Our model submarine club runs pylon races in indoor pools, with helpers in the water to fetch the boats. We need a radio-controlled, water-jet racing submarine that our own workshop can build and our members can look after.

1. We will build ten boats a year.
2. Over all fins and wings, a boat is at most 550 mm long, 150 mm wide and 90 mm high. Ready to swim, it weighs at most 400 g.
3. It races fully submerged at 0.8 m/s or more, dives and climbs on command, and rounds a pylon within a 2 m radius.
4. It runs for 15 minutes at 12 W on one charge.
5. It takes our 7.4 V, 500 mAh two-cell lithium packs (50 × 24 × 12 mm, 30 g). They are charged outside the boat.
6. It takes our 40 MHz receivers (25 × 9 × 12.5 mm). Their 0.53 m aerial wire must not be shortened. Control must hold down to 3 m depth.
7. Everything electrical is protected to IP68 at 3 m, in chlorinated water.
8. If the signal is lost, the pack runs flat or the motor stops, the boat comes up by itself.
9. Fingers can't reach any turning blade. A jammed pump cuts its own current.
10. It is switched on and off at the poolside without opening anything. Any loose accessory for this must float, and must not fit into the small-parts cylinder used for toys.
11. A member can change the pack with one hand tool. The pump can be taken out for cleaning without resetting the steering.
12. A knock on a rudder or plane, from either side, must not load the steering drive beyond what it can give itself.

---

## What the brief asks in numbers

The boat must float when stopped, yet dive under power, so it can be only slightly lighter than the water it displaces. I aim for 2 to 3% reserve.

- **Depth:** 3 m of water is 0.03 MPa. On a 37.6 mm cap seat that is 33 N, pushing inward.
- **Jammed pump:** 38 mN m at the impeller.
- **Stalled servo:** 0.08 N m at 8.5 mm is 9.4 N in a pushrod. At the ends of the planes' travel the servo's arm stands at 33°, and the force is 9.4 / cos 33° = 11 N.
- **Energy:** 7.4 V × 0.5 Ah = 3.7 Wh. Fifteen minutes at 12 W take 3.0 Wh.

## One dry cylinder in a wet hull

| Choice | Taken | Alternative, and why it loses |
|---|---|---|
| Keeping water out | Flooding hull round one 40 mm cylinder | A sealed hull of this shape displaces about 700 cm³, so it must weigh about 700 g. The limit is 400 g. |
| Diving | Speed and tail planes | A ballast tank that sticks full keeps the boat down after a lost signal. |
| Motor to impeller | Gears, 10 to 26 teeth | Direct drive at 12,000 rpm needs an 8.5 mm impeller for the same 5.3 m/s rim speed. That is smaller than the 12 mm jet. |
| Steering through the cap | Rods joined by magnets | Continuous rods must be undone whenever the cylinder or tail comes off. |
| Aerial | Stretched along the hull | Inside the 169 mm tube it must be folded up. Outside it spans 243 mm. |

Holding down a 10 g reserve takes 0.1 N. The wings have about 5,000 mm², so at 0.8 m/s they need a lift coefficient of 0.1 / (320 Pa × 0.005 m²) = 0.06. A slight nose-down angle gives that.

## Pump and jet

At 4,600 rpm the 22 mm impeller should pass an estimated 0.32 l/s. Through the 12 mm nozzle (113 mm²) that is 2.8 m/s, or 0.9 N at standstill and about 0.6 N at 1 m/s.

The pump needs 9 mN m. The motor's 6 W at 12,000 rpm is 4.8 mN m, and the gears make that 12.4 before losses.

Twelve belly slots give 374 mm² of inlet, 3.3 times the nozzle's area, and a grilled scoop adds to them. A roofed duct along the keel parts the suction from the vented room above, so the pump doesn't draw air.

The cylinder lifts straight out, so each shaft carries a crank with one round lug at 6.5 mm radius. The lug force is 9 / 6.5 = 1.4 N running and 5.8 N jammed. When jammed, the after drive bush sees up to 5.8 × 18.2 / 5.5 = 19 N from the lug and 9 N from the gears, together 4.7 MPa on its 2 × 3 mm. The pump stands on two pairs of feet 15 mm apart, because the lug pushes 27 mm ahead of the first pair.

## Steering round the jet

A straight rudder shaft would cross the jet. Each pair of surfaces therefore sits on two 1.5 mm stub shafts, joined by an aluminium yoke that arches round the 15 mm duct. The planes' yoke clears the duct by 0.7 mm at its hubs, and by 1.0 mm at its arch when turned 25°.

The upper fin is fixed, with a small rudder set into its foot. Turned as a whole, it would heel the boat. As built, the two rudders' heeling moments nearly cancel.

| Axis | Travel | Water load at 1 m/s | Available at full travel |
|---|---|---|---|
| Rudder | ±30° | to be measured | 6.5 N × 8.5 mm × cos 30° = 48 mN m |
| Planes | ±25° | 0.5 N × 7 mm = 3.5 mN m | 6.5 N × 11 mm × cos 25° = 65 mN m |

The 6.5 N is the estimated pull at which the magnets part. Pushing, the servo gives its full 9.4 to 11 N. Each stub ends in a bent leg inside its surface. If one carries the planes' whole 11 N × 11 mm × cos 25° = 0.11 N m, the leg's root bends at up to 32 × 110 / (π × 1.5³) = 332 MPa, and the set screw's flat sees about 275 MPa in shear. Full-hard 301 stainless yields at about 965 MPa in tension and 560 MPa in shear, so both hold.

## Seals and heat

The tube is polycarbonate with a 1.5 mm wall, and 3 m of water puts under 1 MPa on it, even at its thinner ends. Its ends are bored to 37.6 mm, so the seals don't depend on the extruded bore. A 2 mm O-ring in a 1.6 mm gap is squeezed 20%.

The drive shaft has a lip seal. The two rods that leave the cylinder, the vent and the aerial have an O-ring each. The rear cap is aluminium because it also cools the motor: an estimated 4.5 W at 7 K/W gives 32 K over the water.

## Materials and processes for ten boats

Ten boats a year don't justify moulds for freely curved shells. Sintered nylon allows a 0.9 mm skin with ribs, saddles and ducts in one piece. It asks for 0.3 mm of play at joints and metal inserts for its M2 screws. Seal seats and shaft bearings are machined.

| Pieces | Material | Process |
|---|---|---|
| Shells, nose, tail cone, wings, fin, rudders, planes, fob and plug | PA12 | sintered, painted |
| Pump bowl and cover, tray, rod guide | PA12 | sintered |
| Canopy | resin | printed, painted |
| Tube, duct | PC | sawn; tube seats bored |
| Front cap, impeller, coupling, wheel, gland screw | acetal | turned, milled; wheel hobbed |
| Nozzle, magnet cups; rod heads | ABS | turned; milled |
| Rear cap, yokes | aluminium 6061-T6 | turned or milled, anodised |
| Pillars, tray sleeves; motor plate | aluminium 6061-T6; 5052-H32 | turned; laser-cut, drilled |
| Drive and pump shafts; stub shafts | stainless 316; 301 | ground; bent |
| Grille, seal plate | stainless 316 | laser-cut |
| Pushrods | brass C260 | cut, threaded |
| Pinion, pivot bushes, pin sleeves, weights | brass C360 | hobbed, turned or sawn |
| Drive and pump bushes | phosphor bronze, phenolic | turned |
| Floats, battery pads | foam | cut |
| Switch board | FR4 | etched, assembled |

Bought parts are a size 180 motor, two 6 g servos, a forward-only speed controller, an elastic strap, seals, magnets, connectors and fasteners.

## Wires and the poolside switch

Current runs from the pack through a 2 A time-lag fuse and a latching switch to the speed controller, which also feeds the receiver and servos at 5 V. A magnet held to starboard switches on, and to port switches off. It is sealed in a floating fob.

The aerial leaves through the front cap, runs to the nose on the port side and returns to starboard. The turn in the nose is slack for lifting the cylinder.

## Assembly and service

1. Glue keel weight, grille, nose and wings to the lower shell, and screw in the pump.
2. Build the tail with its yokes, rods and guide, and screw it on.
3. Build motor, gears and tray onto the rear cap. Add the pack, tube and front cap, and leak-test through the vent.
4. Thread the aerial through the lower shell's eyes, lower the cylinder in, place the trim weights, hook the strap and screw on the upper shell.

For the pack, one hatch screw comes out. The cylinder then lifts and the front cap pulls off along the aerial, all by hand. For the pump, the cylinder comes out too, since its rods reach over the pump. The tail then comes off by two screws with its own rods still set, and four more free the pump.

## Check against the brief

| Need | Verdict |
|---|---|
| 1. Ten a year | No moulds needed. Open: the club must say which of sintering, hobbing, laser-cutting and anodising its workshop can do, and whether the rest may be ordered |
| 2. Size | Met: 500 × 132 × 78 mm, within 550 × 150 × 90 mm |
| 2. Mass | Met if it floats, as it then weighs less than the 371 g it displaces, and the limit is 400 g: the first budget is 312 g, the sum of the pieces about 361 g |
| 3. Speed, diving, climbing, turning radius | To be tested; the turning estimate is loose, 0.9 to 1.8 m |
| 4. 15 minutes at 12 W | To be tested: it takes 81% of a full pack, and the low-voltage cut-off may come first |
| 5. Pack | Met: its 24 × 12 mm fit the 24.8 × 13.6 mm bay, and it is charged outside |
| 6. Radio to 3 m | Receiver fits, 9 mm in a 9.8 mm space. Full aerial kept; range to be tested |
| 7. IP68 at 3 m | To be tested in chlorinated water; the lip seal is the only seal on a spinning shaft |
| 8. Comes up by itself | Not shown yet: 371 cm³ less 361 g leaves 10 g, under 3% on an estimate, before paint and glue. Each finished boat must be weighed and floated, and lose trim weights if it sinks. To be tested at 3 m, where the foam floats shrink |
| 9. Fingers | Met: inlet slots up to 2.2 mm wide; impeller over 100 mm inside the nozzle, where the 12 mm test finger reaches 80 mm |
| 9. Jam | Missed at part throttle: at half, a jam draws at most 0.5 × 5 A = 2.5 A, too little to open the 2 A fuse soon. Before release, the speed controller must be replaced by one that also cuts off a stalled motor, still to be chosen. At full throttle, 5 A through a 2 A fuse; opening time to be tested |
| 10. Switching | Met: nothing is opened; the fob is 73 mm long, and the small-parts cylinder (31.7 mm wide, 57.1 mm deep) measures 65 mm corner to corner. It floats: about 3 g on 5.5 cm³ |
| 11. Service | Met: one hex key for the pack; steering setting kept |
| 12. Knocks | Missed one way: the magnets part when pulled, but a knock that pushes the rod goes into the servo. Before release, the model's rigid servo arms must be replaced by sprung ones, still to be designed, that give way in both directions below 0.08 N m |

The thin reserve has its price. Each boat is trimmed in water with five movable 2.8 g weights, and tipped both ways when flooded to spill trapped air. If one coupling lug lands squarely on the other as the cylinder goes in, the drive needs a nudge.

design.py (build123d, millimetres) builds the pieces and their assembly, and ends with product, the parts list, where each made piece names the folder of its shop programs. Its other words: bodies: what moves as one, the first standing still; joins: how the copies of a body hold; joints: a tree, each at 0 in the pose drawn; loops: pins that close a linkage; couples: gears, screws, belts and cables; cables: drawn only; order: each copy with the way it comes from, and how far; show: about six seconds of the product at work; along: threaded on before the wire is fixed; beside: lies by the product; in_place: wound, tied or threaded where it sits; yearly: how many are made in a year; spec: the ratings, loads, sizes and flows of such a product; turn: leaves its place by turning; drives: what moves each axis; balances: it walks, flies, swims or balances. Part 1 of 3:

FILE: design.py
"""Radio-controlled racing submarine: a flooding hull, a watertight cylinder, a pump with a tail nozzle, rudder and stern planes.

Stations (_X) run from the nose toward the tail; heights (_Z) count from the thrust line.
"""
from bisect import bisect
from functools import cache
from math import acos, asin, cos, degrees, hypot, pi, radians, sin, tan

from build123d import *


# Hull. Rows: station, half beam, keel, back.
LENGTH = 500
HULL = [(0, 1, -1, 1), (3, 3, -3, 2.5), (10, 5.5, -6, 5), (20, 8.5, -9, 7.5), (40, 12.5, -12, 11.5), (70, 16, -14, 16), (120, 19.5, -14.5, 23),
        (175, 22.5, -14.5, 28.5), (205, 23.5, -14.5, 29.5), (250, 25, -17.5, 31), (290, 26, -22, 32), (335, 26, -23.5, 32.5), (380, 24, -23, 31),
        (425, 20.5, -20, 28), (440, 19, -18.5, 26), (455, 17, -16.5, 21.5), (475, 13, -12.5, 14), (494, 8.5, -8.5, 8.5)]
FULLNESS, SCOOP_FULLNESS = 2.2, 2.6  # 2 is an ellipse
NOSE_X, TAIL_X, NOZZLE_X, SPLIT_Z = 55, 425, 494, 5  # seams
SKIN = 0.9
WALL = 1  # ribs, spigots and canopy
BOND, FIT, GAP = 0.1, 0.3, 0.3  # play across a machined seat and a printed one; room beside a printed face
SPIGOT_L, SOCKET_IN = 6, 1.5  # nose and tail spigots: length, depth under the skin
SCOOP = [(195, 17, -25, 4), (225, 17, -25.5, 4), (260, 17.5, -26, 4), (300, 16, -24.5, 4), (345, 10, -19, 4)]
MOUTH_X, MOUTH_Z, MOUTH_RAKE = 220, -25, 45
CANOPY = [(67, 3, 16), (70, 6.5, 17.5), (76, 10.5, 20), (88, 14, 23.5), (104, 15, 25.5), (120, 13.5, 26), (133, 9, 25.5)]  # station, half width, top
CANOPY_SKIRT, CANOPY_NOTCH = 2, (8, 6, 23.5)  # the notch lets its air out under the deck: length, width, top

# Wings and tail. Rows: span, leading edge, trailing edge, thickness.
WING_Y, WING_Z, WING_DROOP = 22, -2, 18
WING_ROOT = [(-5, 180, 312, 13), (0, 203, 307, 8), (3, 217, 306, 5), (6, 228, 308, 4)]
WING = [WING_ROOT[-1], (14, 241, 318, 3.5), (22, 253, 326, 3), (30, 267, 332, 2.5), (37, 281, 336, 2), (42, 295, 339, 1.6), (45, 310, 340, 1.3), (46, 322, 340, 1.2)]
WING_DOWEL_X, WING_DOWEL, WING_RIB = (256, 274), (1.5, 16), (4, 16.5, -10, 1.5)  # rib: thickness, inner edge, foot, top
UPPER_FIN = [(14, 426, 471, 4.6), (33, 428.5, 466.3, 4.6), (40, 430, 464, 3.4), (46, 431, 461, 2), (49, 434, 457, 1.2)]
LOWER_FIN = [(12, 412, 467, 4.6), (20, 419, 462, 4.6), (26, 426, 458, 4), (29, 431, 454, 1.6)]
PLANE = [(10, 441, 476, 4.6), (20, 443, 475, 4.6), (30, 446, 474, 3.4), (34, 447, 473, 2), (36, 450, 471, 1.2)]
TRAILING_EDGE, FIN_GAP = 0.8, 0.8
RUDDER_X, PLANES_X = 438, 453
RUDDER_SWING, PLANES_SWING = 30, 25
RUDDER_TOP, RUDDER_NOSE, HINGE_GAP = 34.5, 2.7, 0.5  # the upper rudder is set into the fin; its heeling moment cancels the lower one's
TENON_X, TENON, TENON_WALL, FIN_SCREW_Z = 428.5, (6, 3.6), 1.5, 18.5  # the fin's tenon, from its front face; one screw holds it from inside
THRUST_Z = LOWER_FIN[-1][0]  # the lower fin's tip is the lowest point

# Hull fittings
SADDLE_X, SADDLE_T, REAR_SADDLE, STOP_X, STOP_T = 222, 2, (28, 7), 172.4, 2
GRILLE_T, GRILLE_W, GRILLE_R, GRILLE_BOTTOM, GRILLE_RIM = 0.5, 30, 11.5, -24, 1.2
GRILLE_SLOT, GRILLE_PITCH, GRILLE_SLOTS = 2.2, 3, 9
ROOF_Z, WINDOW_X = -13.3, 360  # the intake duct's roof, and its window under the pump's hood
SLOT_W, SLOT_PITCH = 2, 4
INTAKE_X, INTAKE_L, INTAKE_SLOTS = (341, 366), 16, 6
FLOOD_X, FLOOD_Y, FLOOD_L = (75, 105, 388, 404), 5.5, 12
VENT_X, VENT_D = (170, 335, 410), 4
TAB_X, TAB_L, TAB_H = (150, 245, 330, 395), 5, 2.5
HATCH_SCREW_X, HATCH_PAD_W, HOOK_W, HOOK_L, HOOK_UNDER = 420, 6.5, 8, 4, 4.8
TONGUE_X, TONGUE_Z, TONGUE_W, TONGUE_FILLET = 410, (20.5, 25), 9, 2.5  # the tail cone's front frame is solid from the tongue's underside up
LUG_X, LUG_Y, LUG_W, LEDGE_H = 414.5, 16.1, 4.6, 7  # the tail's two screws
STRAP_X, STRAP_D, STRAP_R, STRAP_WRAP, STRAP_PEG, PEG_D, PEG_HEAD, HORN_W = 290, 1.8, 19.9, 60, 8.5, 2.4, 4, 8
LOCATING_PIN, LOCATING_DEPTH, LOCATING_POST = (2, 10), 4.5, 5
KEEL_WEIGHT, KEEL_X, KEEL_Z = (28, 12, 4), 231, -23.6
TRIM_WEIGHT, TRIM_X, TRIM_PITCH, TRIM_COUNT = (13, 5, 5), 73, 13.5, 5  # 2.8 g each; once the boat has been floated they are moved along their bed, or to the duct's roof
TRIM_BED, TRIM_Z = (64, 170), -12.6
FOAM_X, FOAM_T, REAR_FOAM_T, FOAM_RIB, FOAM_ARCH = 369, 10, 25, 1.2, (28, 22.5, 7)
REAR_FOAM_X = FOAM_X + FOAM_RIB + FOAM_T
INSERT_D, INSERT_L, INSERT_HOLE = 3, 4, 5.5  # M2 heat-set inserts

# Watertight cylinder
CYL_X, CYL_END, CYL_Z, TUBE_D, TUBE_BORE = 175, 355, 7, 40, 37
TUBE_SEAT, TUBE_LEAD_IN = (37.6, 8), (0.5, 1.4)  # bored, so that the seals don't depend on the extruded bore
FRONT_FLANGE, REAR_FLANGE, CAP_SPIGOT_D, CAP_SPIGOT_L, GRIP_D = 6, 5, 37.5, 7, 36  # each flange has a groove to pull it by
CAP_RING, GROOVE_D, GROOVE_W, GROOVE_LAND = (34, 2), 34.4, 2.7, 2.3  # gland for an O-ring 34 x 2
CAP_HOLLOW_D, CAP_FLOOR, POCKET_FLOOR, POCKET_CORNER, SHAFT_BOSS_D, SCREW_BOSS_D = 31.4, 2.5, 3, 2.8, 8.5, 4.5
VENT_SCREW, VENT_BOSS, VENT_RING, VENT_GLAND = (3, 10, 12, 2.5), (10, 8), (3, 1), (5.5, 0.8)  # DIN 653 M3 on an O-ring 3 x 1
VENT_SHANK, VENT_RELIEF = 2, (3.2, 2.8)  # the screw's plain shank, and the counterbore that takes it
TUBE_L = CYL_END - CYL_X - FRONT_FLANGE - REAR_FLANGE
REAR_CAP_L = REAR_FLANGE + CAP_SPIGOT_L
CAP_X = CYL_END - REAR_CAP_L
LOCATING_X = CYL_END - REAR_FLANGE / 2
PILLAR_D, PILLAR_L, PILLAR_SPIGOT, PILLAR_SEAT = 6, 8, (3.45, 1.2), (3.5, 1.5)
PILLAR_R, PILLAR_ANGLES, PILLAR_THREAD = 13.5, (90, 222, 318), 8.5
PILLARS = [(PILLAR_R * cos(radians(a)), PILLAR_R * sin(radians(a))) for a in PILLAR_ANGLES]
PLATE_D, PLATE_T, PLATE_SHAFT_HOLE = 35, 2, 2.5
PLATE_X = CAP_X - PILLAR_L - PLATE_T
M2_CLEAR, M2_HEAD_ROOM, M2_PITCH, M2_CORE, PILOT_D, PILOT_CLEAR = 2.2, 4.4, 0.4, 1.6, 1.3, 1.9  # M2 screws; 1.7 thread-forming screws

# Drive
MOTOR_D, MOTOR_FLATS, MOTOR_L, MOTOR_BOSS, MOTOR_HOLES, MOTOR_SHAFT = 20.4, 15.4, 32, (6.15, 1.6), 12, (2, 9)  # size 180 motor
MOTOR_SEAT_D, MOTOR_TAB, MOTOR_KNURL = 6.2, (3.5, 5.5, 3), 2.04
MODULE, PINION_TEETH, WHEEL_TEETH, SHIFT, PINION_BACKLASH, WHEEL_BACKLASH = 0.5, 10, 26, 0.35, 0.03, 0.11
MOTOR_Z = MODULE * (PINION_TEETH + WHEEL_TEETH) / 2
PINION_W, WHEEL_W, HUB_D, HUB_L = 4, 3, 10, 4
SHAFT_BORE, WET_BORE, SHAFT_D, SHAFT_FLAT, FLAT_L = 2, 2.1, 1.96, 0.7, 4  # the wet bushes have room to swell
BUSH_D, BUSH_SEAT, BUSH_L, BUSH_FLANGE = 4.05, 4, 3, (5.6, 0.5)
LIP_SEAL = (2, 6, 3)  # rotary shaft seal: shaft, seat, width
END_PLAY, WASHER_T, SET_SCREW = 0.1, 0.3, (2, 4)
WHEEL_X = PLATE_X + PLATE_T + WASHER_T + END_PLAY
DOG_X, COUPLING_L, COUPLING_ARM_T = 356, 5, 1.5
COUPLING_LUG, COUPLING_LUG_R, COUPLING_PLAY = (3, 3), 6.5, 0.4
COUPLING_LUG_ANGLE = 180 - degrees(asin(COUPLING_LUG[0] / 2 / COUPLING_LUG_R))  # across from the set screw, which balances it
SOCKET_END = DOG_X + 2 * COUPLING_L + COUPLING_LUG[1] + COUPLING_PLAY
DRIVE_SHAFT_X, DRIVE_SHAFT_L = 334, 26
PUMP_SHAFT_X, PUMP_SHAFT_L, SHAFT_CHAMFER = 365, 30, 0.2

# Pump
IMPELLER_X, IMPELLER_D, VANE_H, VANE_T, VANES, BACK_PLATE, IMPELLER_NOSE, TIP_GAP = 380, 22, 5, 1.3, 5, 1.5, (5, 2.2), 0.4
VANE_LINE = [(5.9, 0), (8.2, 27), (10.2, 47)]  # radius, angle: curved backward
BOWL_X = IMPELLER_X - TIP_GAP
BOWL = [(0, 13.5), (12, 13.5), (17, 12.5), (23, 10), (29, 7.5), (34, 6.5)]  # from the bowl's face: depth, radius of the passage
CONE = [(7.8, 11), (11, 11), (17, 9.3), (23, 5.6), (29, 1)]
GUIDE_VANES, GUIDE_VANE = 4, [(8, -40), (13, -14), (19, -3), (25, 0)]  # depth, angle
BOWL_WALL, COVER_T, EYE_D, EAR_R, EAR_D, BUSH_BOSS_D = 1.2, 2, 14, 17, 6, 6.5
HOOD_X, HOOD_R, HOOD_KNEE, HOOD_SKIRT, HOOD_FLANGE = 370, 11.7, -6, 1.2, 1.5
COVER_X = BOWL_X - COVER_T
WINDOW_END = COVER_X - GAP - SKIN
FEET, FOOT_T = [(390, 18.5), (405, 15)], 2  # station and half span of each pair; two pairs keep the pump from nodding under the coupling's lug
DUCT_D, DUCT_BORE, DUCT_SOCKET, NOZZLE_EXIT, NOZZLE_END_D, NOZZLE_SPIGOT = 15, 13, 5, 12, 14.5, 8
DUCT_X = BOWL_X + BOWL[-1][0]
DUCT_L = NOZZLE_X - NOZZLE_SPIGOT - DUCT_X - 2 * GAP
NOSE_BUSH_X = IMPELLER_X - IMPELLER_NOSE[1] - WASHER_T - BUSH_FLANGE[1]
TAIL_BUSH_X = IMPELLER_X + VANE_H + BACK_PLATE + HUB_L + 2 * GAP + BUSH_FLANGE[1]
IMPELLER_SCREW = VANE_H + BACK_PLATE + HUB_L / 2
SET_SCREW_X = (WHEEL_X + WHEEL_W + HUB_L / 2, DOG_X + COUPLING_L / 2, SOCKET_END - COUPLING_L / 2, IMPELLER_X + IMPELLER_SCREW)
DRIVE_SHAFT_FLATS = [(x - DRIVE_SHAFT_X - FLAT_L / 2, x - DRIVE_SHAFT_X + FLAT_L / 2, SHAFT_FLAT) for x in SET_SCREW_X[:2]]
PUMP_SHAFT_FLATS = [(x - PUMP_SHAFT_X - FLAT_L / 2, x - PUMP_SHAFT_X + FLAT_L / 2, SHAFT_FLAT) for x in SET_SCREW_X[2:]]

# Steering
ROD_D, ROD_HOLE, ROD_CHAMFER, ROD_Y, ROD_Z = 1.6, 1.7, 0.3, 8, 17
ROD_GUIDE_X, ROD_GUIDE_T, ROD_GUIDE_D, ROD_GUIDE_HOLE, ROD_GUIDE_FUNNEL = (388, 412), 3, 5, 2.1, 3.4
GUIDE_SCREW_X, GUIDE_SPINE, GUIDE_CHEEK = 413, (4, 5), (419, 1.2, 1.5)  # cheeks: after end, thickness, height
ROD_RING, GLAND = (1.5, 1), (3.2, 1.3)  # gland for an O-ring 1.5 x 1
SEAL_PLATE_T, SEAL_PLATE_RIM, SEAL_PLATE_WINDOW, SEAL_SCREW, SEAL_THREAD = 0.5, 3, (3.5, 12), (13.5, 3.6), 5.5
ROD_THREAD_L, ROD_SETTING = 6.5, 1  # M1.6; each magnet cup screws 1 in or 0.7 out, and a nut locks it
MAGNET, MAGNET_X, CUP_D, CUP_L, CUP_RIM, CUP_STEM = (5, 3), 372, 6.7, 3.7, 2.8, (3.4, 4)
CUP_BACK = CUP_L + CUP_STEM[1] - CUP_RIM
SERVO, SERVO_OUTPUT, SERVO_LUGS, SERVO_HOLES, SERVO_TOP = (20, 9, 17), 5, (27, 1.2), 24, 4  # 6 g servo
PLANES_SERVO_X, RUDDER_SERVO_X = 257, 274.5
PLANES_HORN_R = 11
SLEEVE_D, SLEEVE_L, SLEEVE_FLANGE, PIN_THREAD = 2.8, 2.3, (4.6, 0.5), 1.6
ARM_R, ARM_T, ARM_H, ARM_Z = 8.5, 2.5, 9, ROD_Z - SLEEVE_L / 2  # the sleeves push on the rods' axes
HEAD_T, HEAD_W, HEAD_SLOT, HEAD_SOCKET, HEAD_BLOCK, HEAD_L = 1.8, 5.6, (5.2, 2.9), (3.7, 5), 7, 11
HEAD_FLOAT = (SLEEVE_L - HEAD_T) / 2
STUB_D, STUB_FLAT, STUB_FLAT_L, STUB_IN = 1.5, 0.45, 2.2, 8.7
STUB_SHORT, STUB_LONG, STUB_LEG, STUB_BEND = 23, 31.5, 7, 3  # span of the bent leg that clocks each surface; its reach and radius
PIVOT_BUSH, PIVOT_BORE = (3, 3), 1.6
YOKE_T, YOKE_HUB_H, YOKE_HUB_W, YOKE_IN, YOKE_OUT = 3.5, 4.6, 4.4, 8.2, 12.6
YOKE_BORE_R, YOKE_CROWN, YOKE_FILLET, HORN_T = 10.2, 12.2, 1.1, 3.2
YOKE_SHIFT = 1.3  # the rudder's arch stands out so far, and the key for the planes' set screw passes inside it
YOKE_HOLE, YOKE_COUNTERSINK, YOKE_DRAIN, YOKE_SCREW = 1.55, 2.15, 1, 10.6
YOKE_THREAD = YOKE_HUB_H - STUB_FLAT + 1.5 * M2_PITCH
STUB_LAND = YOKE_SCREW - STUB_FLAT_L / 2 - STUB_IN  # left round beyond the flat: a slack screw still keeps the stub in
RUDDER_YOKE = (ARM_R, ARM_Z - HORN_T, ARM_Z, YOKE_SHIFT, 9.5)  # horn's radius and inner face, hub's outer face, arch's shift and corner radius
PLANES_YOKE = (PLANES_HORN_R, YOKE_IN, YOKE_OUT, 0, 10)
PLANES_HEAD_L = HEAD_L + PLANES_X - RUDDER_X  # so that both wet rods are alike
PLANES_EYE = PLANES_HORN_R * (1 + cos(radians(PLANES_SWING))) / 2 - ROD_Z
ROD_HEAD = (-HEAD_T / 2, HEAD_L, 0, [(0, HEAD_SOCKET[0] / 2), (0, -HEAD_SOCKET[0] / 2)])  # floor, length, eye's offset, arm's corners
PLANES_HEAD = (YOKE_IN - HEAD_FLOAT - HEAD_T - ROD_Y, PLANES_HEAD_L, PLANES_EYE,
               [(12, HEAD_SOCKET[0] / 2), (7, 0.8), (-1, PLANES_EYE + 3), (2, PLANES_EYE + 1.5), (5, -3.8), (12, -HEAD_SOCKET[0] / 2)])
ROD_TIP = MAGNET[1] + ROD_SETTING  # from where the magnets meet
ROD_L = {"rudder pushrod": MAGNET_X - ROD_TIP - RUDDER_SERVO_X - HEAD_L + HEAD_SOCKET[1],
         "planes pushrod": MAGNET_X - ROD_TIP - PLANES_SERVO_X - HEAD_L + HEAD_SOCKET[1],
         "wet rod": RUDDER_X - HEAD_L + HEAD_SOCKET[1] - MAGNET_X - ROD_TIP}
SERVO_Z = ARM_Z - ARM_H
SERVO_CENTRES = (PLANES_SERVO_X - SERVO[0] / 2 + SERVO_OUTPUT, RUDDER_SERVO_X + SERVO[0] / 2 - SERVO_OUTPUT)
PLATE_HOLES = [((0, MOTOR_Z - CYL_Z), MOTOR_SEAT_D), ((0, -CYL_Z), PLATE_SHAFT_HOLE), *((p, PILLAR_SEAT[0]) for p in PILLARS),
               *(((side * MOTOR_HOLES / 2, MOTOR_Z - CYL_Z), M2_CLEAR) for side in (1, -1)), *(((side * ROD_Y, ROD_Z - CYL_Z), M2_CLEAR) for side in (1, -1))]

# Tray and electrics; heights count from the cylinder's axis
TRAY_R, TRAY_FRAME_T, DECK_Z, DECK_T, RAIL_Y, RAIL_T, RAIL_TOP = 17.9, 2.5, -5.8, 1.2, 14.3, 1.5, -1.8
TRAY_SLEEVE, TRAY_SLEEVE_FLANGE = (5, 2.7), (6.5, 0.8)  # longer than the frame is thick: the screws clamp metal only, and the nylon stands off the warm plate
TRAY_FRAME_X = PLATE_X - TRAY_SLEEVE[1]
TRAY_GUIDE_X, HOOP_X, HOOP_T, DECK_SLOT, LEAD_ROOM = 293.5, (196.5, 223.5), 4, (247, 9.5, 15, 7), 4
BATTERY, BATTERY_Z, BATTERY_BAY, BATTERY_CORNER, STIRRUP_W = (50, 24, 12), -10, (24.8, 13.6), 1.5, 12  # the bay leaves the pack room to swell
PACK_PAD, PAD_Z, PAD_SQUEEZED, PACK_CUSHION = (22, 6, 10), -6, 8, (36, 12, 2)
BATTERY_X = CYL_X + CAP_FLOOR + PAD_SQUEEZED
RECEIVER, RECEIVER_X, RECEIVER_Y = (25, 9, 12.5), 267, 9.4
CONTROLLER, CONTROLLER_X = (24, 5, 11.5), 256
CONTROLLER_Y = CONTROLLER[1] / 2 - RAIL_Y
SERVO_PLUG, SERVO_PLUG_IN, SERVO_PLUG_PITCH = (14, 7.8, 2.5), 5, 2.6
CHANNEL_Z = [2.2 + k * SERVO_PLUG_PITCH for k in range(4)]
BOARD, BOARD_CORNER, BOARD_X, BOARD_Z, BOARD_HOLE_Y = (37, 31.6, 1), 1.5, 210, 7.2, 13.8
BOARD_HOLES = [(x - BOARD_X, side * BOARD_HOLE_Y) for x in HOOP_X for side in (1, -1)]
POWER_SOCKET, POWER_PLUG, POWER_PLUG_IN, POWER_PITCH, POWER_PEG = (9.9, 3.65, 4.4), (14, 0.9, 3.4), 6.5, 3, (3, 4.6)  # Micro-Fit 3.0; each pole adds a pitch to the widths
PLUG_GRIP = 0.04
REED_Y = 13.4  # a magnet held to the hull switches on at starboard and off at port
KEY_MAGNET, KEY_PLACE = (8, 3), (260, 45)
FOB_D, FOB_L, FOB_PLUG, FOB_EYE = 10.2, 65, (3, 1.2), (7, 3, 2)  # plug: spigot, head; eye: outside, hole, thickness
FOB_BORE = FOB_D - 2 * SKIN

# Aerial: the receiver's whole 0.53 m of insulated wire
AERIAL_D, AERIAL_X, AERIAL_END, AERIAL_HOLE, AERIAL_BEND = 0.8, 284, 262, 3, 5
AERIAL_DROP, AERIAL_BOSS_DROP = 14.5, 13  # under the cylinder's axis: the dry run with its gland; the centre of the boss's round end
AERIAL_RING, AERIAL_GLAND, AERIAL_BORE = (0.74, 1.02), (2.5, 1.3), 1.2  # gland for an O-ring AS568-001, squeezed between wire and seat
GLAND_THREAD, GLAND_PITCH, GLAND_BORE, GLAND_ENTRY_L, GLAND_MOUTH = (3, 6.5), 0.5, 0.9, 6, 2  # M3; the narrow end of its bore centres the wire in the O-ring
GLAND_HEAD, GLAND_RELIEF, GLAND_NOSE = (5, 2.5), (2.3, 1.3), (2.4, 1.2)
GLAND_SCREW_L = GLAND_THREAD[1] + GLAND_NOSE[1]
GLAND_DEPTH, GLAND_TAPPED = GLAND_SCREW_L + AERIAL_GLAND[1], GLAND_THREAD[1] + 1.5 * GLAND_PITCH
AERIAL_EYE, AERIAL_EYE_T, AERIAL_Z, AERIAL_OFF = 1.6, 2, 2, 1  # the wet run: its eyes, its height, and how far it stands off the skin
AERIAL_EYES = [(120, -1), (72, -1), (72, 1), (120, 1), (168, 1), (232, 1)]  # station and side, in the order of threading
AERIAL_TURN_X, AERIAL_TURN_R = 25, 6  # it turns back inside the nose

ON_TOP = (Align.CENTER, Align.CENTER, Align.MIN)
BELOW = (Align.CENTER, Align.CENTER, Align.MAX)
AFT = (Align.MIN, Align.CENTER, Align.MIN)
SIDES = (1, -1)


def faired(rows, x):
    """The row at x, on curves that pass through the given rows and never overshoot them."""
    k = min(max(bisect([row[0] for row in rows], x) - 1, 0), len(rows) - 2)
    step = rows[k + 1][0] - rows[k][0]
    t = (x - rows[k][0]) / step

    def slope(i, c):
        p, q = ((rows[j + 1][c] - rows[j][c]) / (rows[j + 1][0] - rows[j][0]) for j in (max(i - 1, 0), min(i, len(rows) - 2)))
        return 2 * p * q / (p + q) if p * q > 0 else 0

    return [(1 + 2 * t) * (1 - t) ** 2 * rows[k][c] + t * (1 - t) ** 2 * step * slope(k, c) + t * t * (3 - 2 * t) * rows[k + 1][c] + t * t * (t - 1) * step * slope(k + 1, c)
            for c in range(1, len(rows[0]))]


def station(x, inset=0, rows=HULL):
    """Half beam, keel and back at x, so far under the skin."""
    here, ahead, behind = faired(rows, x), faired(rows, x - 0.5), faired(rows, x + 0.5)
    return [v + way * inset * hypot(1, b - a) for v, a, b, way in zip(here, ahead, behind, (-1, 1, -1))]


def back_at(x, y):
    """Height of the hull's back, y off the centre line."""
    beam, keel, back = station(x)
    return (keel + back) / 2 + (back - keel) / 2 * (1 - (y / beam) ** FULLNESS) ** (1 / FULLNESS)


def beam_at(x, z, inset=0):
    """Half beam of the hull at height z."""
    beam, keel, back = station(x, inset)
    return beam * (1 - abs((2 * z - keel - back) / (back - keel)) ** FULLNESS) ** (1 / FULLNESS)


def frame(x, beam, keel, back, fullness=FULLNESS):
    """A closed section across the hull; it turns round toward the nozzle."""
    fullness = 2 + (fullness - 2) * min(1, (NOZZLE_X - x) / 30)
    turns = [k * pi / 8 for k in range(16)]
    radii = [(abs(sin(t)) ** fullness + abs(cos(t)) ** fullness) ** (-1 / fullness) for t in turns]
    points = [Vector(beam * r * sin(t), (keel + back) / 2 - (back - keel) / 2 * r * cos(t)) for t, r in zip(turns, radii)]
    tangents = [(points[k - 15] - points[k - 1]) * 2 / 3 - (points[k - 14] - points[k - 2]) / 12 for k in range(16)]  # port and starboard alike
    with BuildSketch(Plane.YZ.offset(x)) as section:
        with BuildLine():
            add(Edge.make_spline(points, tangents, periodic=True, parameters=list(range(17)), scale=False))
        make_face()
    return section.sketch


def spaced(start, end, count):
    return [start + (end - start) * k / count for k in range(count + 1)]


@cache
def skin(start, end, inset=0, step=14):
    """The hull's body between two stations."""
    with BuildPart() as body:
        loft([frame(x, *station(x, inset)) for x in spaced(start, end, round((end - start) / step))])
    return body.part


@cache
def scoop(inset=0):
    with BuildPart() as body:
        loft([frame(x, *station(x, inset, SCOOP), SCOOP_FULLNESS) for x in spaced(SCOOP[0][0], SCOOP[-1][0], 6)])
    return body.part


@cache
def blister(grow, skirt):
    """The canopy's body: an arch on the hull's back, with a skirt that reaches below the sill."""
    start, end = CANOPY[0][0], CANOPY[-1][0]
    sections = []
    for t in spaced(0, 1, 10):
        x = start + (end - start) * t ** 1.4
        half, top = faired(CANOPY, x)
        sill = back_at(x, half)
        half, rise = half + grow, max(top - sill + grow, 0.3)
        with BuildSketch(Plane.YZ.offset(x + grow * (2 * t ** 1.4 - 1))) as section:
            with BuildLine():
                add(Edge.make_spline([Vector(half * cos(a), sill + rise * sin(a)) for a in spaced(0, pi, 8)], parameters=list(range(9))))
                Polyline((-half, sill), (-half, sill - skirt), (half, sill - skirt), (half, sill))
            make_face()
        sections.append(section.sketch)
    with BuildPart() as body:
        loft(sections)
    return body.part


def foil(rows, origin=0):
    """A wing or fin along +Y through symmetric sections; stations count from origin."""
    shape = [(1, 0), (0.8, 0.4), (0.55, 0.85), (0.33, 1), (0.15, 0.85), (0.04, 0.5)]  # share of chord, share of thickness
    sections = []
    for span in (rows[0][0] + (rows[-1][0] - rows[0][0]) * (1 - t ** 1.4) for t in spaced(1, 0, 8)):
        leading, trailing, thick = faired(rows, span)
        upper = [Vector(leading - origin + c * (trailing - leading), (t * thick + (1 - t) * c * TRAILING_EDGE) / 2) for c, t in shape]
        points = [*upper, Vector(leading - origin, 0), *(Vector(p.X, -p.Y) for p in reversed(upper))]
        with BuildSketch(Plane.XZ.offset(-span)) as section:
            with BuildLine():
                add(Edge.make_spline(points, parameters=[0, 1, 2.3, 3.5, 4.7, 5.8, 7, 8.2, 9.3, 10.5, 11.7, 13, 14]))
                Line(points[-1], points[0])
            make_face()
        sections.append(section.sketch)
    with BuildPart() as body:
        loft(sections)
    return body.part


def wing_place(side, x=0):
    return Location((x, side * WING_Y, WING_Z), (-WING_DROOP if side > 0 else 180 + WING_DROOP, 0, 0))


def strap_point(along, out=0):
    """A point of the strap's straight leg (y, z): along it from where it leaves the tube, and out from its inner face."""
    a, r = radians(STRAP_WRAP), STRAP_R + out
    return r * sin(a) + along * cos(a), CYL_Z + r * cos(a) - along * sin(a)


def grille_outline(inset=0):
    with BuildSketch() as outline:
        with Locations((0, GRILLE_BOTTOM + GRILLE_W / 2)):
            RectangleRounded(GRILLE_W - 2 * inset, GRILLE_W - 2 * inset, GRILLE_R - inset)
        with Locations((0, ROOF_Z - inset)):
            Rectangle(2 * GRILLE_W, GRILLE_W, align=(Align.CENTER, Align.MIN), mode=Mode.SUBTRACT)
    return outline.sketch


def cap_boss(grow=0):
    """The front cap's boss, from the vent down to the aerial's gland."""
    with BuildSketch() as boss:
        SlotCenterPoint((0, -AERIAL_BOSS_DROP / 2), (0, 0), VENT_BOSS[0] + 2 * grow)
    return boss.sketch


def aerial_y(x):
    """How far off the centre line the aerial runs along the lower shell."""
    return beam_at(x, AERIAL_Z, SKIN) - AERIAL_OFF


def foam_arch():
    """The opening that floats and their rib leave for pushrods and pump."""
    width, top, corner = FOAM_ARCH
    with BuildSketch() as opening:
        RectangleRounded(width, 2 * top, corner)
    return opening.sketch


# Each pivot: its place with +Z pointing out of the hull, the face that the yoke bears on, and the skin.
PIVOTS = [(Location((RUDDER_X, 0, 0)), ARM_Z, station(RUDDER_X)[2]),
          (Location((RUDDER_X, 0, 0), (180, 0, 0)), YOKE_OUT, -station(RUDDER_X)[1]),
          (Location((PLANES_X, 0, 0), (-90, 0, 0)), YOKE_OUT, beam_at(PLANES_X, 0)),
          (Location((PLANES_X, 0, 0), (90, 0, 0)), YOKE_OUT, beam_at(PLANES_X, 0))]
BUSH_SUNK = PIVOT_BUSH[1] + 0.4
TENON_FOOT = ARM_Z + GAP  # the rudder's yoke passes under it
HATCH_SCREW_Z = station(HATCH_SCREW_X)[2] - 0.3
LEDGES = [(x, side * y) for x, y in (*FEET, (LUG_X, LUG_Y)) for side in SIDES]


def make_nose():
    with BuildPart() as nose:
        add(skin(0, NOSE_X, step=2.5))
        with BuildPart():  # spigot for the lower shell
            extrude(frame(NOSE_X, *station(NOSE_X, SOCKET_IN + FIT / 2)), SPIGOT_L, dir=(1, 0, 0))
            split(bisect_by=Plane.XY.offset(SPLIT_Z), keep=Keep.BOTTOM)
        bore = station(NOSE_X, SOCKET_IN + FIT / 2 + WALL)  # the hatch hooks under its roof
        extrude(frame(NOSE_X - SPIGOT_L, *bore), 2 * SPIGOT_L, dir=(1, 0, 0), mode=Mode.SUBTRACT)
        loft([frame(NOSE_X - SPIGOT_L, *bore), frame(NOSE_X / 4, *station(NOSE_X / 4, 1.5 * WALL))], mode=Mode.SUBTRACT)
    return nose.part


def make_lower_shell():
    behind_grille, notch = SADDLE_X + SADDLE_T + GRILLE_T + GAP, cap_boss(2 * GAP)
    with BuildPart() as shell:
        add(skin(NOSE_X, TAIL_X))
        with BuildPart():  # intake scoop with its raked mouth
            add(scoop())
            split(bisect_by=Plane((MOUTH_X, 0, MOUTH_Z), z_dir=(cos(radians(MOUTH_RAKE)), 0, sin(radians(MOUTH_RAKE)))), keep=Keep.TOP)
        with Locations(*(wing_place(side) for side in SIDES)):
            add(foil(WING_ROOT))
        with BuildPart(mode=Mode.SUBTRACT):  # the flooded room; what is taken from it stands as a rib
            add(skin(NOSE_X - 1, TAIL_X + 1, SKIN))
            with BuildPart():
                add(scoop(SKIN))
                extrude(frame(SADDLE_X, *station(SADDLE_X, -0.4)), SADDLE_X, dir=(-1, 0, 0), mode=Mode.SUBTRACT)
            with Locations((NOSE_X - 1, 0, 0), (TAIL_X - SPIGOT_L, 0, 0)):  # sockets for nose and tail cone
                Box(SPIGOT_L + 1, 60, 70, align=(Align.MIN, Align.CENTER, Align.CENTER), mode=Mode.SUBTRACT)
            with Locations((STOP_X, 0, 0)):  # keeps the front cap in
                Box(STOP_T, 60, 30, align=(Align.MIN, Align.CENTER, Align.MAX), mode=Mode.SUBTRACT)
            with BuildSketch(Plane.YZ.offset(STOP_X)):  # its notch takes the cap's boss, and sets the gland at the bottom
                with Locations((0, CYL_Z)):
                    add(notch)
            extrude(amount=STOP_T)
            for x, side in AERIAL_EYES:  # eyes for the aerial
                with BuildSketch(Plane.YZ.offset(x)):
                    with Locations((side * aerial_y(x), AERIAL_Z)):
                        SlotCenterPoint((side * AERIAL_EYE, 0), (0, 0), AERIAL_EYE + 2 * WALL)
                        Circle(AERIAL_EYE / 2, mode=Mode.SUBTRACT)
                extrude(amount=AERIAL_EYE_T / 2, both=True, mode=Mode.SUBTRACT)
            with BuildSketch(Plane.YZ.offset(SADDLE_X)):  # front saddle, which frames the grille
                with Locations((0, -2)):
                    Rectangle(60, 30, align=(Align.CENTER, Align.MAX))
                with Locations((0, CYL_Z)):
                    Circle(TUBE_D / 2, mode=Mode.SUBTRACT)
                add(grille_outline(GRILLE_RIM), mode=Mode.SUBTRACT)
            extrude(amount=SADDLE_T, mode=Mode.SUBTRACT)
            with Locations((SADDLE_X, 0, ROOF_Z)):  # the intake duct's roof parts the pump's suction from the vented room above
                Box(WINDOW_END + SKIN - SADDLE_X, 60, SKIN, align=(Align.MIN, Align.CENTER, Align.MAX), mode=Mode.SUBTRACT)
            with Locations((WINDOW_END, 0, ROOF_Z)):  # the duct's end wall
                Box(SKIN, 60, 15, align=(Align.MIN, Align.CENTER, Align.MAX), mode=Mode.SUBTRACT)
            with BuildSketch(Plane.YZ.offset(LOCATING_X)):  # rear saddle
                with Locations((0, ROOF_Z)):
                    Rectangle(*REAR_SADDLE, align=(Align.CENTER, Align.MIN))
                with Locations((0, CYL_Z)):
                    Circle(TUBE_D / 2, mode=Mode.SUBTRACT)
            extrude(amount=REAR_FLANGE / 2, both=True, mode=Mode.SUBTRACT)
            with Locations((LOCATING_X, 0, ROOF_Z)):  # post for the locating pin
                Cylinder(LOCATING_POST / 2, 15, align=BELOW, mode=Mode.SUBTRACT)
            with BuildSketch(*(Plane.YZ.offset(x) for x in WING_DOWEL_X)):  # ribs behind the wings' dowels
                with Locations((0, WING_RIB[2])):
                    Rectangle(60, WING_RIB[3] - WING_RIB[2], align=(Align.CENTER, Align.MIN))
                Rectangle(2 * WING_RIB[1], 60, mode=Mode.SUBTRACT)
                with Locations((0, CYL_Z)):
                    Circle(TUBE_D / 2 + 2 * GAP, mode=Mode.SUBTRACT)
            extrude(amount=WING_RIB[0] / 2, both=True, mode=Mode.SUBTRACT)
            with Locations(*((STRAP_X, side * (TUBE_D / 2 + GAP + 5), 0) for side in SIDES)):  # roots of the strap's horns
                Box(HORN_W, 10, 30, mode=Mode.SUBTRACT)
            with BuildSketch():  # ledges for the pump's feet and the tail's lugs
                with Locations(*((x, y + side * 5) for (x, y), side in zip(LEDGES, 3 * SIDES))):
                    SlotCenterToCenter(10, EAR_D + 0.5, rotation=90)
            extrude(amount=-LEDGE_H, mode=Mode.SUBTRACT)
            with Locations((behind_grille, 0, KEEL_Z)):  # bed for the keel weight
                Box(KEEL_X + KEEL_WEIGHT[0] + 2 - behind_grille, KEEL_WEIGHT[1] + 1, 5, align=(Align.MIN, Align.CENTER, Align.MAX), mode=Mode.SUBTRACT)
            with Locations((KEEL_X + KEEL_WEIGHT[0], 0, KEEL_Z)):  # its stop
                Box(2, KEEL_WEIGHT[1], 1.5, align=AFT, mode=Mode.SUBTRACT)
            with Locations((TRIM_BED[0], 0, TRIM_Z)):  # bed for the trim weights
                Box(TRIM_BED[1] - TRIM_BED[0], TRIM_WEIGHT[1] + 1, 5, align=(Align.MIN, Align.CENTER, Align.MAX), mode=Mode.SUBTRACT)
            with Locations((SADDLE_X, 0, KEEL_Z)):  # the keel weight slides in through the grille's frame
                Box(SADDLE_T, KEEL_WEIGHT[1] + 2 * GAP, KEEL_WEIGHT[2], align=AFT)
            with Locations((SADDLE_X + SADDLE_T, 0, ROOF_Z - SKIN)):  # slot for the grille
                Box(GRILLE_T + GAP, GRILLE_W + FIT, SKIN, align=AFT)
            with Locations((WINDOW_X, 0, ROOF_Z - SKIN)):  # window for the pump's hood
                Box(WINDOW_END - WINDOW_X, 2 * (HOOD_R + GAP), SKIN, align=AFT)
        for x, way in ((NOSE_X, 1), (TAIL_X, -1)):
            extrude(frame(x, *station(x, SOCKET_IN)), SPIGOT_L + 0.5, dir=(way, 0, 0), mode=Mode.SUBTRACT)
        split(bisect_by=Plane.XY.offset(SPLIT_Z), keep=Keep.BOTTOM)
        for x in TAB_X:  # tabs that line the upper shell up
            face = min(beam_at(x + dx, z, SKIN) for dx in (-TAB_L / 2, TAB_L / 2) for z in (SPLIT_Z, SPLIT_Z + TAB_H)) - 0.15
            with BuildSketch(Plane.YZ.offset(x)):
                Polygon((face - WALL, SPLIT_Z - 2), (face + 0.5, SPLIT_Z - 4), (face + 0.8, SPLIT_Z - 0.3), (face, SPLIT_Z - 0.3), (face, SPLIT_Z + TAB_H - 0.6),
                        (face - 0.3, SPLIT_Z + TAB_H), (face - WALL, SPLIT_Z + TAB_H), align=None)
                mirror(about=Plane.YZ)
            extrude(amount=TAB_L / 2, both=True)
        with BuildSketch(Plane.YZ.offset(STRAP_X)):  # horns for the strap
            top, foot = strap_point(STRAP_PEG - 1.8), strap_point(STRAP_PEG + 5)
            Polygon((TUBE_D / 2 + GAP, top[1]), (TUBE_D / 2 + GAP, SPLIT_Z), (foot[0], SPLIT_Z), foot, top, align=None)
            mirror(about=Plane.YZ)
        extrude(amount=HORN_W / 2, both=True)
        peg_y, peg_z = strap_point(STRAP_PEG)
        with Locations(*(Location((STRAP_X, side * peg_y, peg_z), (-side * STRAP_WRAP, 0, 0)) for side in SIDES)):
            Cylinder(PEG_D / 2, STRAP_D, align=ON_TOP)
            with Locations((0, 0, STRAP_D)):
                Cone(PEG_HEAD / 2, PEG_D / 2, 0.8, align=ON_TOP)
        with BuildSketch(Plane.XY.offset(ROOF_Z - 2 * SKIN)):  # slots into the duct, which feed the pump before the scoop has ram pressure
            with Locations(*((x, 0) for x in INTAKE_X)):
                with GridLocations(0, SLOT_PITCH, 1, INTAKE_SLOTS):
                    SlotOverall(INTAKE_L, SLOT_W)
        extrude(amount=-15, mode=Mode.SUBTRACT)
        with BuildSketch(Plane.XY.offset(-9)):  # flood slots
            with Locations(*((x, side * FLOOD_Y) for x in FLOOD_X for side in SIDES)):
                SlotOverall(FLOOD_L, SLOT_W)
        extrude(amount=-15, mode=Mode.SUBTRACT)
        with Locations(*LEDGES):
            Hole(INSERT_D / 2, INSERT_HOLE)
        with Locations((LOCATING_X, 0, CYL_Z - TUBE_D / 2)):
            Hole((LOCATING_PIN[0] + FIT) / 2, LOCATING_PIN[1] - LOCATING_DEPTH)
        with Locations(*(wing_place(side, x) * Location((0, WING[0][0], 0), (90, 0, 0)) for x in WING_DOWEL_X for side in SIDES)):
            Cylinder((WING_DOWEL[0] + FIT) / 2, WING_DOWEL[1] / 2, align=ON_TOP, mode=Mode.SUBTRACT)
    return shell.part


def make_upper_shell():
    start, end = NOSE_X + GAP, TAIL_X - GAP
    with BuildPart() as shell:
        add(skin(start, end))
        with BuildPart(mode=Mode.SUBTRACT):  # the flooded room
            add(skin(NOSE_X - 1, TAIL_X + 1, SKIN))
            add(blister(FIT / 2 + WALL, CANOPY_SKIRT + WALL), mode=Mode.SUBTRACT)  # coaming
            with BuildSketch(Plane.YZ.offset(FOAM_X)):  # rib between the floats
                with Locations((0, SPLIT_Z + 1)):
                    Rectangle(60, 30, align=(Align.CENTER, Align.MIN))
                add(foam_arch(), mode=Mode.SUBTRACT)
            extrude(amount=FOAM_RIB, mode=Mode.SUBTRACT)
            with Locations((HATCH_SCREW_X + 2, 0, TONGUE_Z[1])):  # pad under the screw
                Box(12, HATCH_PAD_W, 6, align=ON_TOP, mode=Mode.SUBTRACT)
            with Locations((NOSE_X - 2, 0, station(NOSE_X)[2] - HOOK_UNDER)):  # root of the hook
                Box(2 + HOOK_L, HOOK_W, 6, align=AFT, mode=Mode.SUBTRACT)
        split(bisect_by=Plane.XY.offset(SPLIT_Z), keep=Keep.TOP)
        with BuildPart():  # hook under the nose
            extrude(frame(NOSE_X - HOOK_L, *station(NOSE_X, SOCKET_IN + FIT / 2 + WALL + GAP)), HOOK_L + 1, dir=(1, 0, 0))
            with Locations((NOSE_X, 0, station(NOSE_X)[2] - HOOK_UNDER)):
                Box(4 * HOOK_L, HOOK_W / 2, 6, align=ON_TOP, mode=Mode.INTERSECT)
        add(blister(FIT / 2, CANOPY_SKIRT), mode=Mode.SUBTRACT)
        add(blister(-WALL - GAP, CANOPY_SKIRT + 2.5), mode=Mode.SUBTRACT)
        with Locations((CANOPY[-1][0], 0, CANOPY_NOTCH[2])):
            Box(*CANOPY_NOTCH[:2], 6, align=BELOW, mode=Mode.SUBTRACT)
        with Locations(*((x, 0, station(x)[2]) for x in VENT_X)):  # air vents
            Hole(VENT_D / 2, 3)
        with Locations((HATCH_SCREW_X, 0, HATCH_SCREW_Z)):  # ISO 10642 M2
            CounterSinkHole(M2_CLEAR / 2, 2.25, 5, 90)
    return shell.part

def make_tail_cone():
    with BuildPart() as cone:
        add(skin(TAIL_X, NOZZLE_X, step=5))
        with BuildPart(mode=Mode.SUBTRACT):  # the flooded room
            add(skin(TAIL_X + 2, NOZZLE_X - 2 * NOZZLE_SPIGOT, SKIN, 5))
            for place, face, _ in PIVOTS:
                with Locations(place * Location((0, 0, face + GAP))):
                    Cylinder(PIVOT_BUSH[0], 20, align=ON_TOP, mode=Mode.SUBTRACT)
            with Locations((TAIL_X, 0, TONGUE_Z[0])):  # the tongue runs on as a rib under the skin, to the rudder's boss
                Box(RUDDER_X - TAIL_X, TONGUE_W, 10, align=AFT, mode=Mode.SUBTRACT)
        with BuildPart():  # spigot for the lower shell
            extrude(frame(TAIL_X, *station(TAIL_X, SOCKET_IN + FIT / 2)), SPIGOT_L, dir=(-1, 0, 0))
            split(bisect_by=Plane.XY.offset(SPLIT_Z), keep=Keep.BOTTOM)
        with BuildPart(mode=Mode.SUBTRACT):  # opening in the front frame
            extrude(frame(TAIL_X + 3, *station(TAIL_X, SOCKET_IN + FIT / 2 + WALL)), SPIGOT_L + 3, dir=(-1, 0, 0))
            split(bisect_by=Plane.XY.offset(TONGUE_Z[0]), keep=Keep.BOTTOM)
        with BuildSketch():  # lugs, screwed to the lower shell's ledges
            with Locations(*LEDGES[-2:]):
                Circle(LUG_W / 2)
                Rectangle(TAIL_X + 2 - LUG_X, LUG_W, align=(Align.MIN, Align.CENTER))
                Circle((M2_CLEAR + FIT) / 2, mode=Mode.SUBTRACT)
        extrude(amount=FOOT_T)
        with BuildSketch(Plane.XY.offset(TONGUE_Z[0])) as tongue:  # tongue for the hatch screw and the rod guide
            with Locations((TONGUE_X, 0)):
                Rectangle(TENON_X - TONGUE_X, TONGUE_W, align=(Align.MIN, Align.CENTER))
            with Locations((TAIL_X, 0)):
                Rectangle(2, TONGUE_W + 2 * (TONGUE_FILLET + GAP), align=(Align.MIN, Align.CENTER))
            fillet(tongue.vertices().group_by(Axis.X)[1].sort_by(Axis.Y)[1:3], TONGUE_FILLET)
        extrude(amount=TONGUE_Z[1] - TONGUE_Z[0])
        with Locations((GUIDE_SCREW_X, 0, TONGUE_Z[1])):
            CounterBoreHole((M2_CLEAR + FIT) / 2, M2_HEAD_ROOM / 2, TONGUE_Z[1] - TONGUE_Z[0] - FOOT_T, TONGUE_Z[1] - TONGUE_Z[0])
        with Locations((TENON_X - TENON_WALL, 0, TENON_FOOT)):  # socket for the fin's tenon
            Box(RUDDER_X - TENON_X + TENON_WALL, TENON[1] + FIT + 2 * TENON_WALL, TONGUE_Z[0] - TENON_FOOT, align=AFT)
        with Locations((TENON_X, 0, TENON_FOOT)):
            Box(TENON[0] + FIT / 2, TENON[1] + FIT, 15, align=AFT, mode=Mode.SUBTRACT)
        with Locations(fore(TENON_X - TENON_WALL, 0, FIN_SCREW_Z)):
            Cylinder((PILOT_CLEAR + FIT) / 2, TENON_WALL, align=BELOW, mode=Mode.SUBTRACT)
        with Locations((HATCH_SCREW_X, 0, TONGUE_Z[1])):
            Hole(INSERT_D / 2, INSERT_HOLE)
        for place, face, outside in PIVOTS:
            with Locations(place * Location((0, 0, face))):
                Cylinder(PIVOT_BORE / 2 + GAP, outside - face, align=ON_TOP, mode=Mode.SUBTRACT)
            with Locations(place * Location((0, 0, outside - BUSH_SUNK))):
                Cylinder((PIVOT_BUSH[0] + FIT) / 2, 6, align=ON_TOP, mode=Mode.SUBTRACT)
        with Locations(Plane.YZ.offset(NOZZLE_X)):
            Hole((DUCT_D + FIT) / 2, 3 * NOZZLE_SPIGOT)
    return cone.part


def make_canopy():
    with BuildPart() as canopy:
        add(blister(0, CANOPY_SKIRT))
        add(blister(-WALL, CANOPY_SKIRT + 2.5), mode=Mode.SUBTRACT)
        with Locations((CANOPY[-1][0], 0, CANOPY_NOTCH[2])):
            Box(*CANOPY_NOTCH[:2], 6, align=BELOW, mode=Mode.SUBTRACT)
    return canopy.part


def make_wing():
    """Left and right are one piece, turned over."""
    with BuildPart() as wing:
        add(foil(WING, WING[0][1]))
        with Locations(*(Location((x - WING[0][1], WING[0][0], 0), (90, 0, 0)) for x in WING_DOWEL_X)):
            Hole((WING_DOWEL[0] + FIT) / 2, WING_DOWEL[1] / 2 + GAP)
    return wing.part


def blade(rows, pivot_x, hull_line, gap):
    """A fin along +Y, with its pivot on x = 0; its root follows the hull."""
    root = [(x - pivot_x, hull_line(x) + gap) for x in spaced(rows[0][1] - 2, rows[0][2] + 2, 6)]
    with BuildPart() as body:
        add(foil(rows, pivot_x))
        with BuildSketch():
            with BuildLine():
                Spline(*root)
                Polyline(root[-1], (root[-1][0], 0), (root[0][0], 0), root[0])
            make_face()
        extrude(amount=5, both=True, mode=Mode.SUBTRACT)
    return body.part


def control_surface(rows, pivot_x, hull_line, leg_span):
    """The stub shaft's leg is glued into a slot, whose V floor lays it along the chord."""
    half, apex = (STUB_D + FIT) / 2, leg_span + (STUB_D + BOND) / 2 / sin(radians(45))
    with BuildPart() as surface:
        add(blade(rows, pivot_x, hull_line, FIN_GAP))
        with BuildSketch(Plane.YZ.offset(-half)):
            Polygon((0, -half), (apex - half, -half), (apex, 0), (apex - half, half), (0, half), align=None)
        extrude(amount=half + STUB_LEG + FIT / 2, mode=Mode.SUBTRACT)
    return surface.part


def make_fin():
    """It stands fixed on the tail cone, ahead of the upper rudder and over it. One screw draws its tenon against the socket's front wall; with that out, fin and rudder lift off."""
    front, back = TENON_X, TENON_X + TENON[0]
    with BuildPart() as fin:
        add(blade(UPPER_FIN, RUDDER_X, lambda x: station(x)[2], BOND))
        with Locations((-RUDDER_NOSE - HINGE_GAP, RUDDER_TOP + HINGE_GAP)):
            Box(50, 50, 10, align=(Align.MIN, Align.MAX, Align.CENTER), mode=Mode.SUBTRACT)
        with BuildSketch():  # tenon, tapered behind
            Polygon(*((x - RUDDER_X, TENON_FOOT) for x in (front, back - GAP)), *((x - RUDDER_X, station(x)[2] + 2 * BOND) for x in (back, front)), align=None)
        extrude(amount=TENON[1] / 2, both=True)
        chamfer(fin.edges().group_by(Axis.Y)[0], 0.4)
        with Locations(Location((back - RUDDER_X, FIN_SCREW_Z, 0), (0, 90, 0))):
            Hole(PILOT_D / 2, TENON[0])
    return fin.part


def make_upper_rudder():
    with BuildPart() as rudder:
        add(control_surface(UPPER_FIN, RUDDER_X, lambda x: station(x)[2], STUB_LONG))
        with BuildSketch(Plane.XZ):  # its nose is round about the pivot
            SlotCenterPoint((25, 0), (0, 0), 2 * RUDDER_NOSE)
        extrude(amount=-RUDDER_TOP, mode=Mode.INTERSECT)
    return rudder.part


def make_lower_rudder():
    return control_surface(LOWER_FIN, RUDDER_X, lambda x: -station(x)[1], STUB_SHORT)


def make_stern_plane():
    return control_surface(PLANE, PLANES_X, lambda x: station(x)[0], STUB_SHORT)


def make_nozzle():
    """It narrows the jet to 12 mm; its outside carries on the tail's taper."""
    tip, lip = LENGTH - NOZZLE_X, HULL[-1][1]
    with BuildPart() as nozzle:
        with BuildSketch(Plane.XZ):
            Polygon((DUCT_BORE / 2, -NOZZLE_SPIGOT), (DUCT_D / 2 - 0.3, -NOZZLE_SPIGOT), (DUCT_D / 2, 0.5 - NOZZLE_SPIGOT), (DUCT_D / 2, 0), (lip, 0), (lip, 0.4),
                    (NOZZLE_END_D / 2, tip), (NOZZLE_EXIT / 2, tip), (NOZZLE_EXIT / 2, 0), align=None)
        revolve(axis=Axis.Z)
    return nozzle.part


def make_grille():
    outline, opening = grille_outline(), grille_outline(GRILLE_RIM)
    with BuildPart() as grille:
        with BuildSketch():
            add(outline)
            for k in range(GRILLE_SLOTS):
                y = (k - (GRILLE_SLOTS - 1) / 2) * GRILLE_PITCH
                bar = (opening & Edge.make_line((y, 0), (y, 2 * GRILLE_BOTTOM))).bounding_box()
                with Locations((y, round(bar.center().Y, 1))):
                    SlotOverall(round(bar.size.Y - abs(y) / 10, 1), GRILLE_SLOT, rotation=90, mode=Mode.SUBTRACT)
        extrude(amount=GRILLE_T)
    return grille.part


def make_keel_weight():
    with BuildPart() as weight:
        Box(*KEEL_WEIGHT, align=AFT)
    return weight.part


def make_trim_weight():
    with BuildPart() as weight:
        Box(*TRIM_WEIGHT, align=ON_TOP)
    return weight.part


def foam_block(end, thickness):
    """An arch of closed-cell foam, cut to clear the hull at its after end, where that is narrowest."""
    beam, keel, back = station(end, SKIN + 0.4)
    foot, middle = SPLIT_Z + 1, (keel + back) / 2
    rim = [(round(beam * cos(a) ** (2 / FULLNESS), 1), round(middle + (back - middle) * sin(a) ** (2 / FULLNESS), 1)) for a in map(radians, (25, 45, 65))]
    heel, crown, opening = (round(beam - 0.1, 1), foot), (0, round(back, 1)), foam_arch()
    with BuildPart() as block:
        with BuildSketch():
            with BuildLine():
                ThreePointArc(heel, rim[0], rim[1])
                ThreePointArc(rim[1], rim[2], crown)
                mirror(about=Plane.YZ)
                Line(heel, (-heel[0], foot))
            make_face()
            add(opening, mode=Mode.SUBTRACT)
        extrude(amount=thickness)
    return block.part


def make_float():
    return foam_block(REAR_FOAM_X, FOAM_T)


def make_rear_float():
    return foam_block(REAR_FOAM_X + REAR_FOAM_T, REAR_FOAM_T)


def make_tube():
    with BuildPart() as tube:
        Cylinder(TUBE_D / 2, TUBE_L, align=ON_TOP)
        with Locations(Location((0, 0, TUBE_L)), Location((0, 0, 0), (180, 0, 0))):
            CounterBoreHole(TUBE_BORE / 2, TUBE_SEAT[0] / 2, TUBE_SEAT[1])
            Cone(TUBE_SEAT[0] / 2, TUBE_SEAT[0] / 2 + TUBE_LEAD_IN[0], TUBE_LEAD_IN[1], align=BELOW, mode=Mode.SUBTRACT)
    return tube.part


def cap_blank(flange):
    """Flange, spigot and O-ring groove of an end cap; the wet face is z = 0."""
    with BuildPart() as cap:
        Cylinder(TUBE_D / 2, flange, align=ON_TOP)
        Cylinder(CAP_SPIGOT_D / 2, flange + CAP_SPIGOT_L, align=ON_TOP)
        ends = cap.edges().filter_by(GeomType.CIRCLE).sort_by(Axis.Z)
        chamfer([ends[0], ends[-1]], 0.5)
        for d, start, width in ((GRIP_D, flange / 4, flange / 2), (GROOVE_D, flange + GROOVE_LAND, GROOVE_W)):
            with BuildSketch(Plane.XY.offset(start)):
                Circle(TUBE_D)
                Circle(d / 2, mode=Mode.SUBTRACT)
            extrude(amount=width, mode=Mode.SUBTRACT)
    return cap.part


def make_front_cap():
    boss = cap_boss()
    with BuildPart() as cap:
        add(cap_blank(FRONT_FLANGE))
        with Locations((0, 0, CAP_FLOOR)):  # room for the battery's nose, pad and lead
            Cylinder(CAP_HOLLOW_D / 2, FRONT_FLANGE + CAP_SPIGOT_L, align=ON_TOP, mode=Mode.SUBTRACT)
        extrude(boss, VENT_BOSS[1], dir=(0, 0, -1))
        with Locations(Location((0, 0, -VENT_BOSS[1]), (180, 0, 0))):  # M3: vents the cylinder as it is closed, and takes the leak test's hose
            CounterBoreHole(VENT_SCREW[0] / 2, VENT_GLAND[0] / 2, VENT_GLAND[1])
            Cylinder(VENT_RELIEF[0] / 2, VENT_RELIEF[1], align=BELOW, mode=Mode.SUBTRACT)
        with Locations(Location((0, -AERIAL_DROP, -VENT_BOSS[1]), (180, 0, 0))):  # the aerial's gland: M3, then a plain seat for the O-ring
            CounterBoreHole(AERIAL_BORE / 2, AERIAL_GLAND[0] / 2, GLAND_DEPTH)
            Cylinder(GLAND_THREAD[0] / 2, GLAND_TAPPED, align=BELOW, mode=Mode.SUBTRACT)
    return cap.part


def make_gland_screw():
    """It seats on its knurled head, z = 0, and its nose shuts the aerial's O-ring in. The wire slides through, so the front cap can be drawn off along it."""
    (head, head_h), (d, length), (relief, relief_l), (nose, _) = GLAND_HEAD, GLAND_THREAD, GLAND_RELIEF, GLAND_NOSE
    with BuildPart() as screw:
        with BuildSketch(Plane.XZ):
            Polygon((0, 0), (0, -GLAND_SCREW_L), (nose / 2, -GLAND_SCREW_L), (nose / 2, -length), (d / 2, (d - nose) / 2 - length),
                    (d / 2, -relief_l), (relief / 2, -relief_l), (relief / 2, 0), align=None)
        revolve(axis=Axis.Z)
        Cylinder(head / 2, head_h, align=ON_TOP)
        ends = screw.edges().filter_by(GeomType.CIRCLE).sort_by(Axis.Z)
        chamfer([ends[0], ends[-1]], SHAFT_CHAMFER)
        with Locations((0, 0, head_h)):
            CounterSinkHole(AERIAL_BORE / 2, GLAND_MOUTH / 2, GLAND_ENTRY_L, 90)
            Hole(GLAND_BORE / 2)
    return screw.part


def cap_pocket():
    """What the rear cap's bosses leave of its dry side."""
    with BuildSketch() as pocket:
        Circle(CAP_HOLLOW_D / 2 - POCKET_CORNER)
        for places, d in (([(0, -CYL_Z)], SHAFT_BOSS_D), (PILLARS, PILLAR_D), ([(side * SEAL_SCREW[0], SEAL_SCREW[1]) for side in SIDES], SCREW_BOSS_D)):
            with Locations(*places):
                Circle(d / 2 + POCKET_CORNER, mode=Mode.SUBTRACT)
        offset(amount=POCKET_CORNER)
    return pocket.sketch


def make_rear_cap():
    """It takes the motor's heat from the pillars and gives it to the water."""
    pocket = cap_pocket()
    with BuildPart() as cap:
        add(cap_blank(REAR_FLANGE))
        extrude(pocket.moved(Location((0, 0, POCKET_FLOOR))), REAR_CAP_L, dir=(0, 0, 1), mode=Mode.SUBTRACT)
        with Locations(Location((0, -CYL_Z, 0), (180, 0, 0))):  # lip seal, and both bushes with grease between
            CounterBoreHole(BUSH_SEAT / 2, LIP_SEAL[1] / 2, LIP_SEAL[2] + BUSH_FLANGE[1])
        with Locations(*(Location((side * ROD_Y, ROD_Z - CYL_Z, 0), (180, 0, 0)) for side in SIDES)):
            CounterBoreHole(ROD_HOLE / 2, GLAND[0] / 2, GLAND[1])
        with Locations(*(Location((side * SEAL_SCREW[0], SEAL_SCREW[1], 0), (180, 0, 0)) for side in SIDES)):  # M2, blind
            Hole(1, SEAL_THREAD)
        with Locations(*((y, z, REAR_CAP_L) for y, z in PILLARS)):  # M2, blind
            CounterBoreHole(1, PILLAR_SEAT[0] / 2, PILLAR_SEAT[1], PILLAR_THREAD)
        with Locations(Location((0, -TUBE_D / 2, REAR_FLANGE / 2), (90, 0, 0))):  # for the locating pin
            Hole((LOCATING_PIN[0] + BOND) / 2, LOCATING_DEPTH + 0.5)
    return cap.part


def make_seal_plate():
    """It shuts both rods' O-rings and the lip seal into the rear cap, and comes off to change them."""
    rods, screws = ([(side * y, z) for side in SIDES] for y, z in ((ROD_Y, ROD_Z - CYL_Z), SEAL_SCREW))
    with BuildPart() as plate:
        with BuildSketch():
            Polygon(*rods, screws[1], (0, -CYL_Z - SEAL_PLATE_RIM), screws[0], align=None)
            offset(amount=SEAL_PLATE_RIM)
            for places, d in ((rods, ROD_D + 0.4), (screws, M2_CLEAR), ([(0, -CYL_Z)], LIP_SEAL[1] - 2), ([(0, SEAL_PLATE_WINDOW[0])], SEAL_PLATE_WINDOW[1])):
                with Locations(*places):
                    Circle(d / 2, mode=Mode.SUBTRACT)
        extrude(amount=SEAL_PLATE_T)
    return plate.part


def flanged_bush(bore):
    """Flanged; it seats on z = 0."""
    with BuildPart() as bush:
        Cylinder(BUSH_FLANGE[0] / 2, BUSH_FLANGE[1], align=BELOW)
        Cylinder(BUSH_D / 2, BUSH_L, align=ON_TOP)
        chamfer(bush.edges().sort_by(Axis.Z)[-1], 0.3)
        Hole(bore / 2)
    return bush.part


def make_drive_bush():
    """Its seat is knurled and pressed in."""
    return flanged_bush(SHAFT_BORE)


def make_pump_bush():
    """Their glue sets with the shaft through both, which lines them up."""
    return flanged_bush(WET_BORE)


def make_pillar():
    with BuildPart() as pillar:
        Cylinder(PILLAR_D / 2, PILLAR_L)
        Cylinder(PILLAR_SPIGOT[0] / 2, PILLAR_L + 2 * PILLAR_SPIGOT[1])
        chamfer(pillar.edges().filter_by(GeomType.CIRCLE).sort_by(Axis.Z)[::5], 0.3)
        Hole(M2_CLEAR / 2)
    return pillar.part
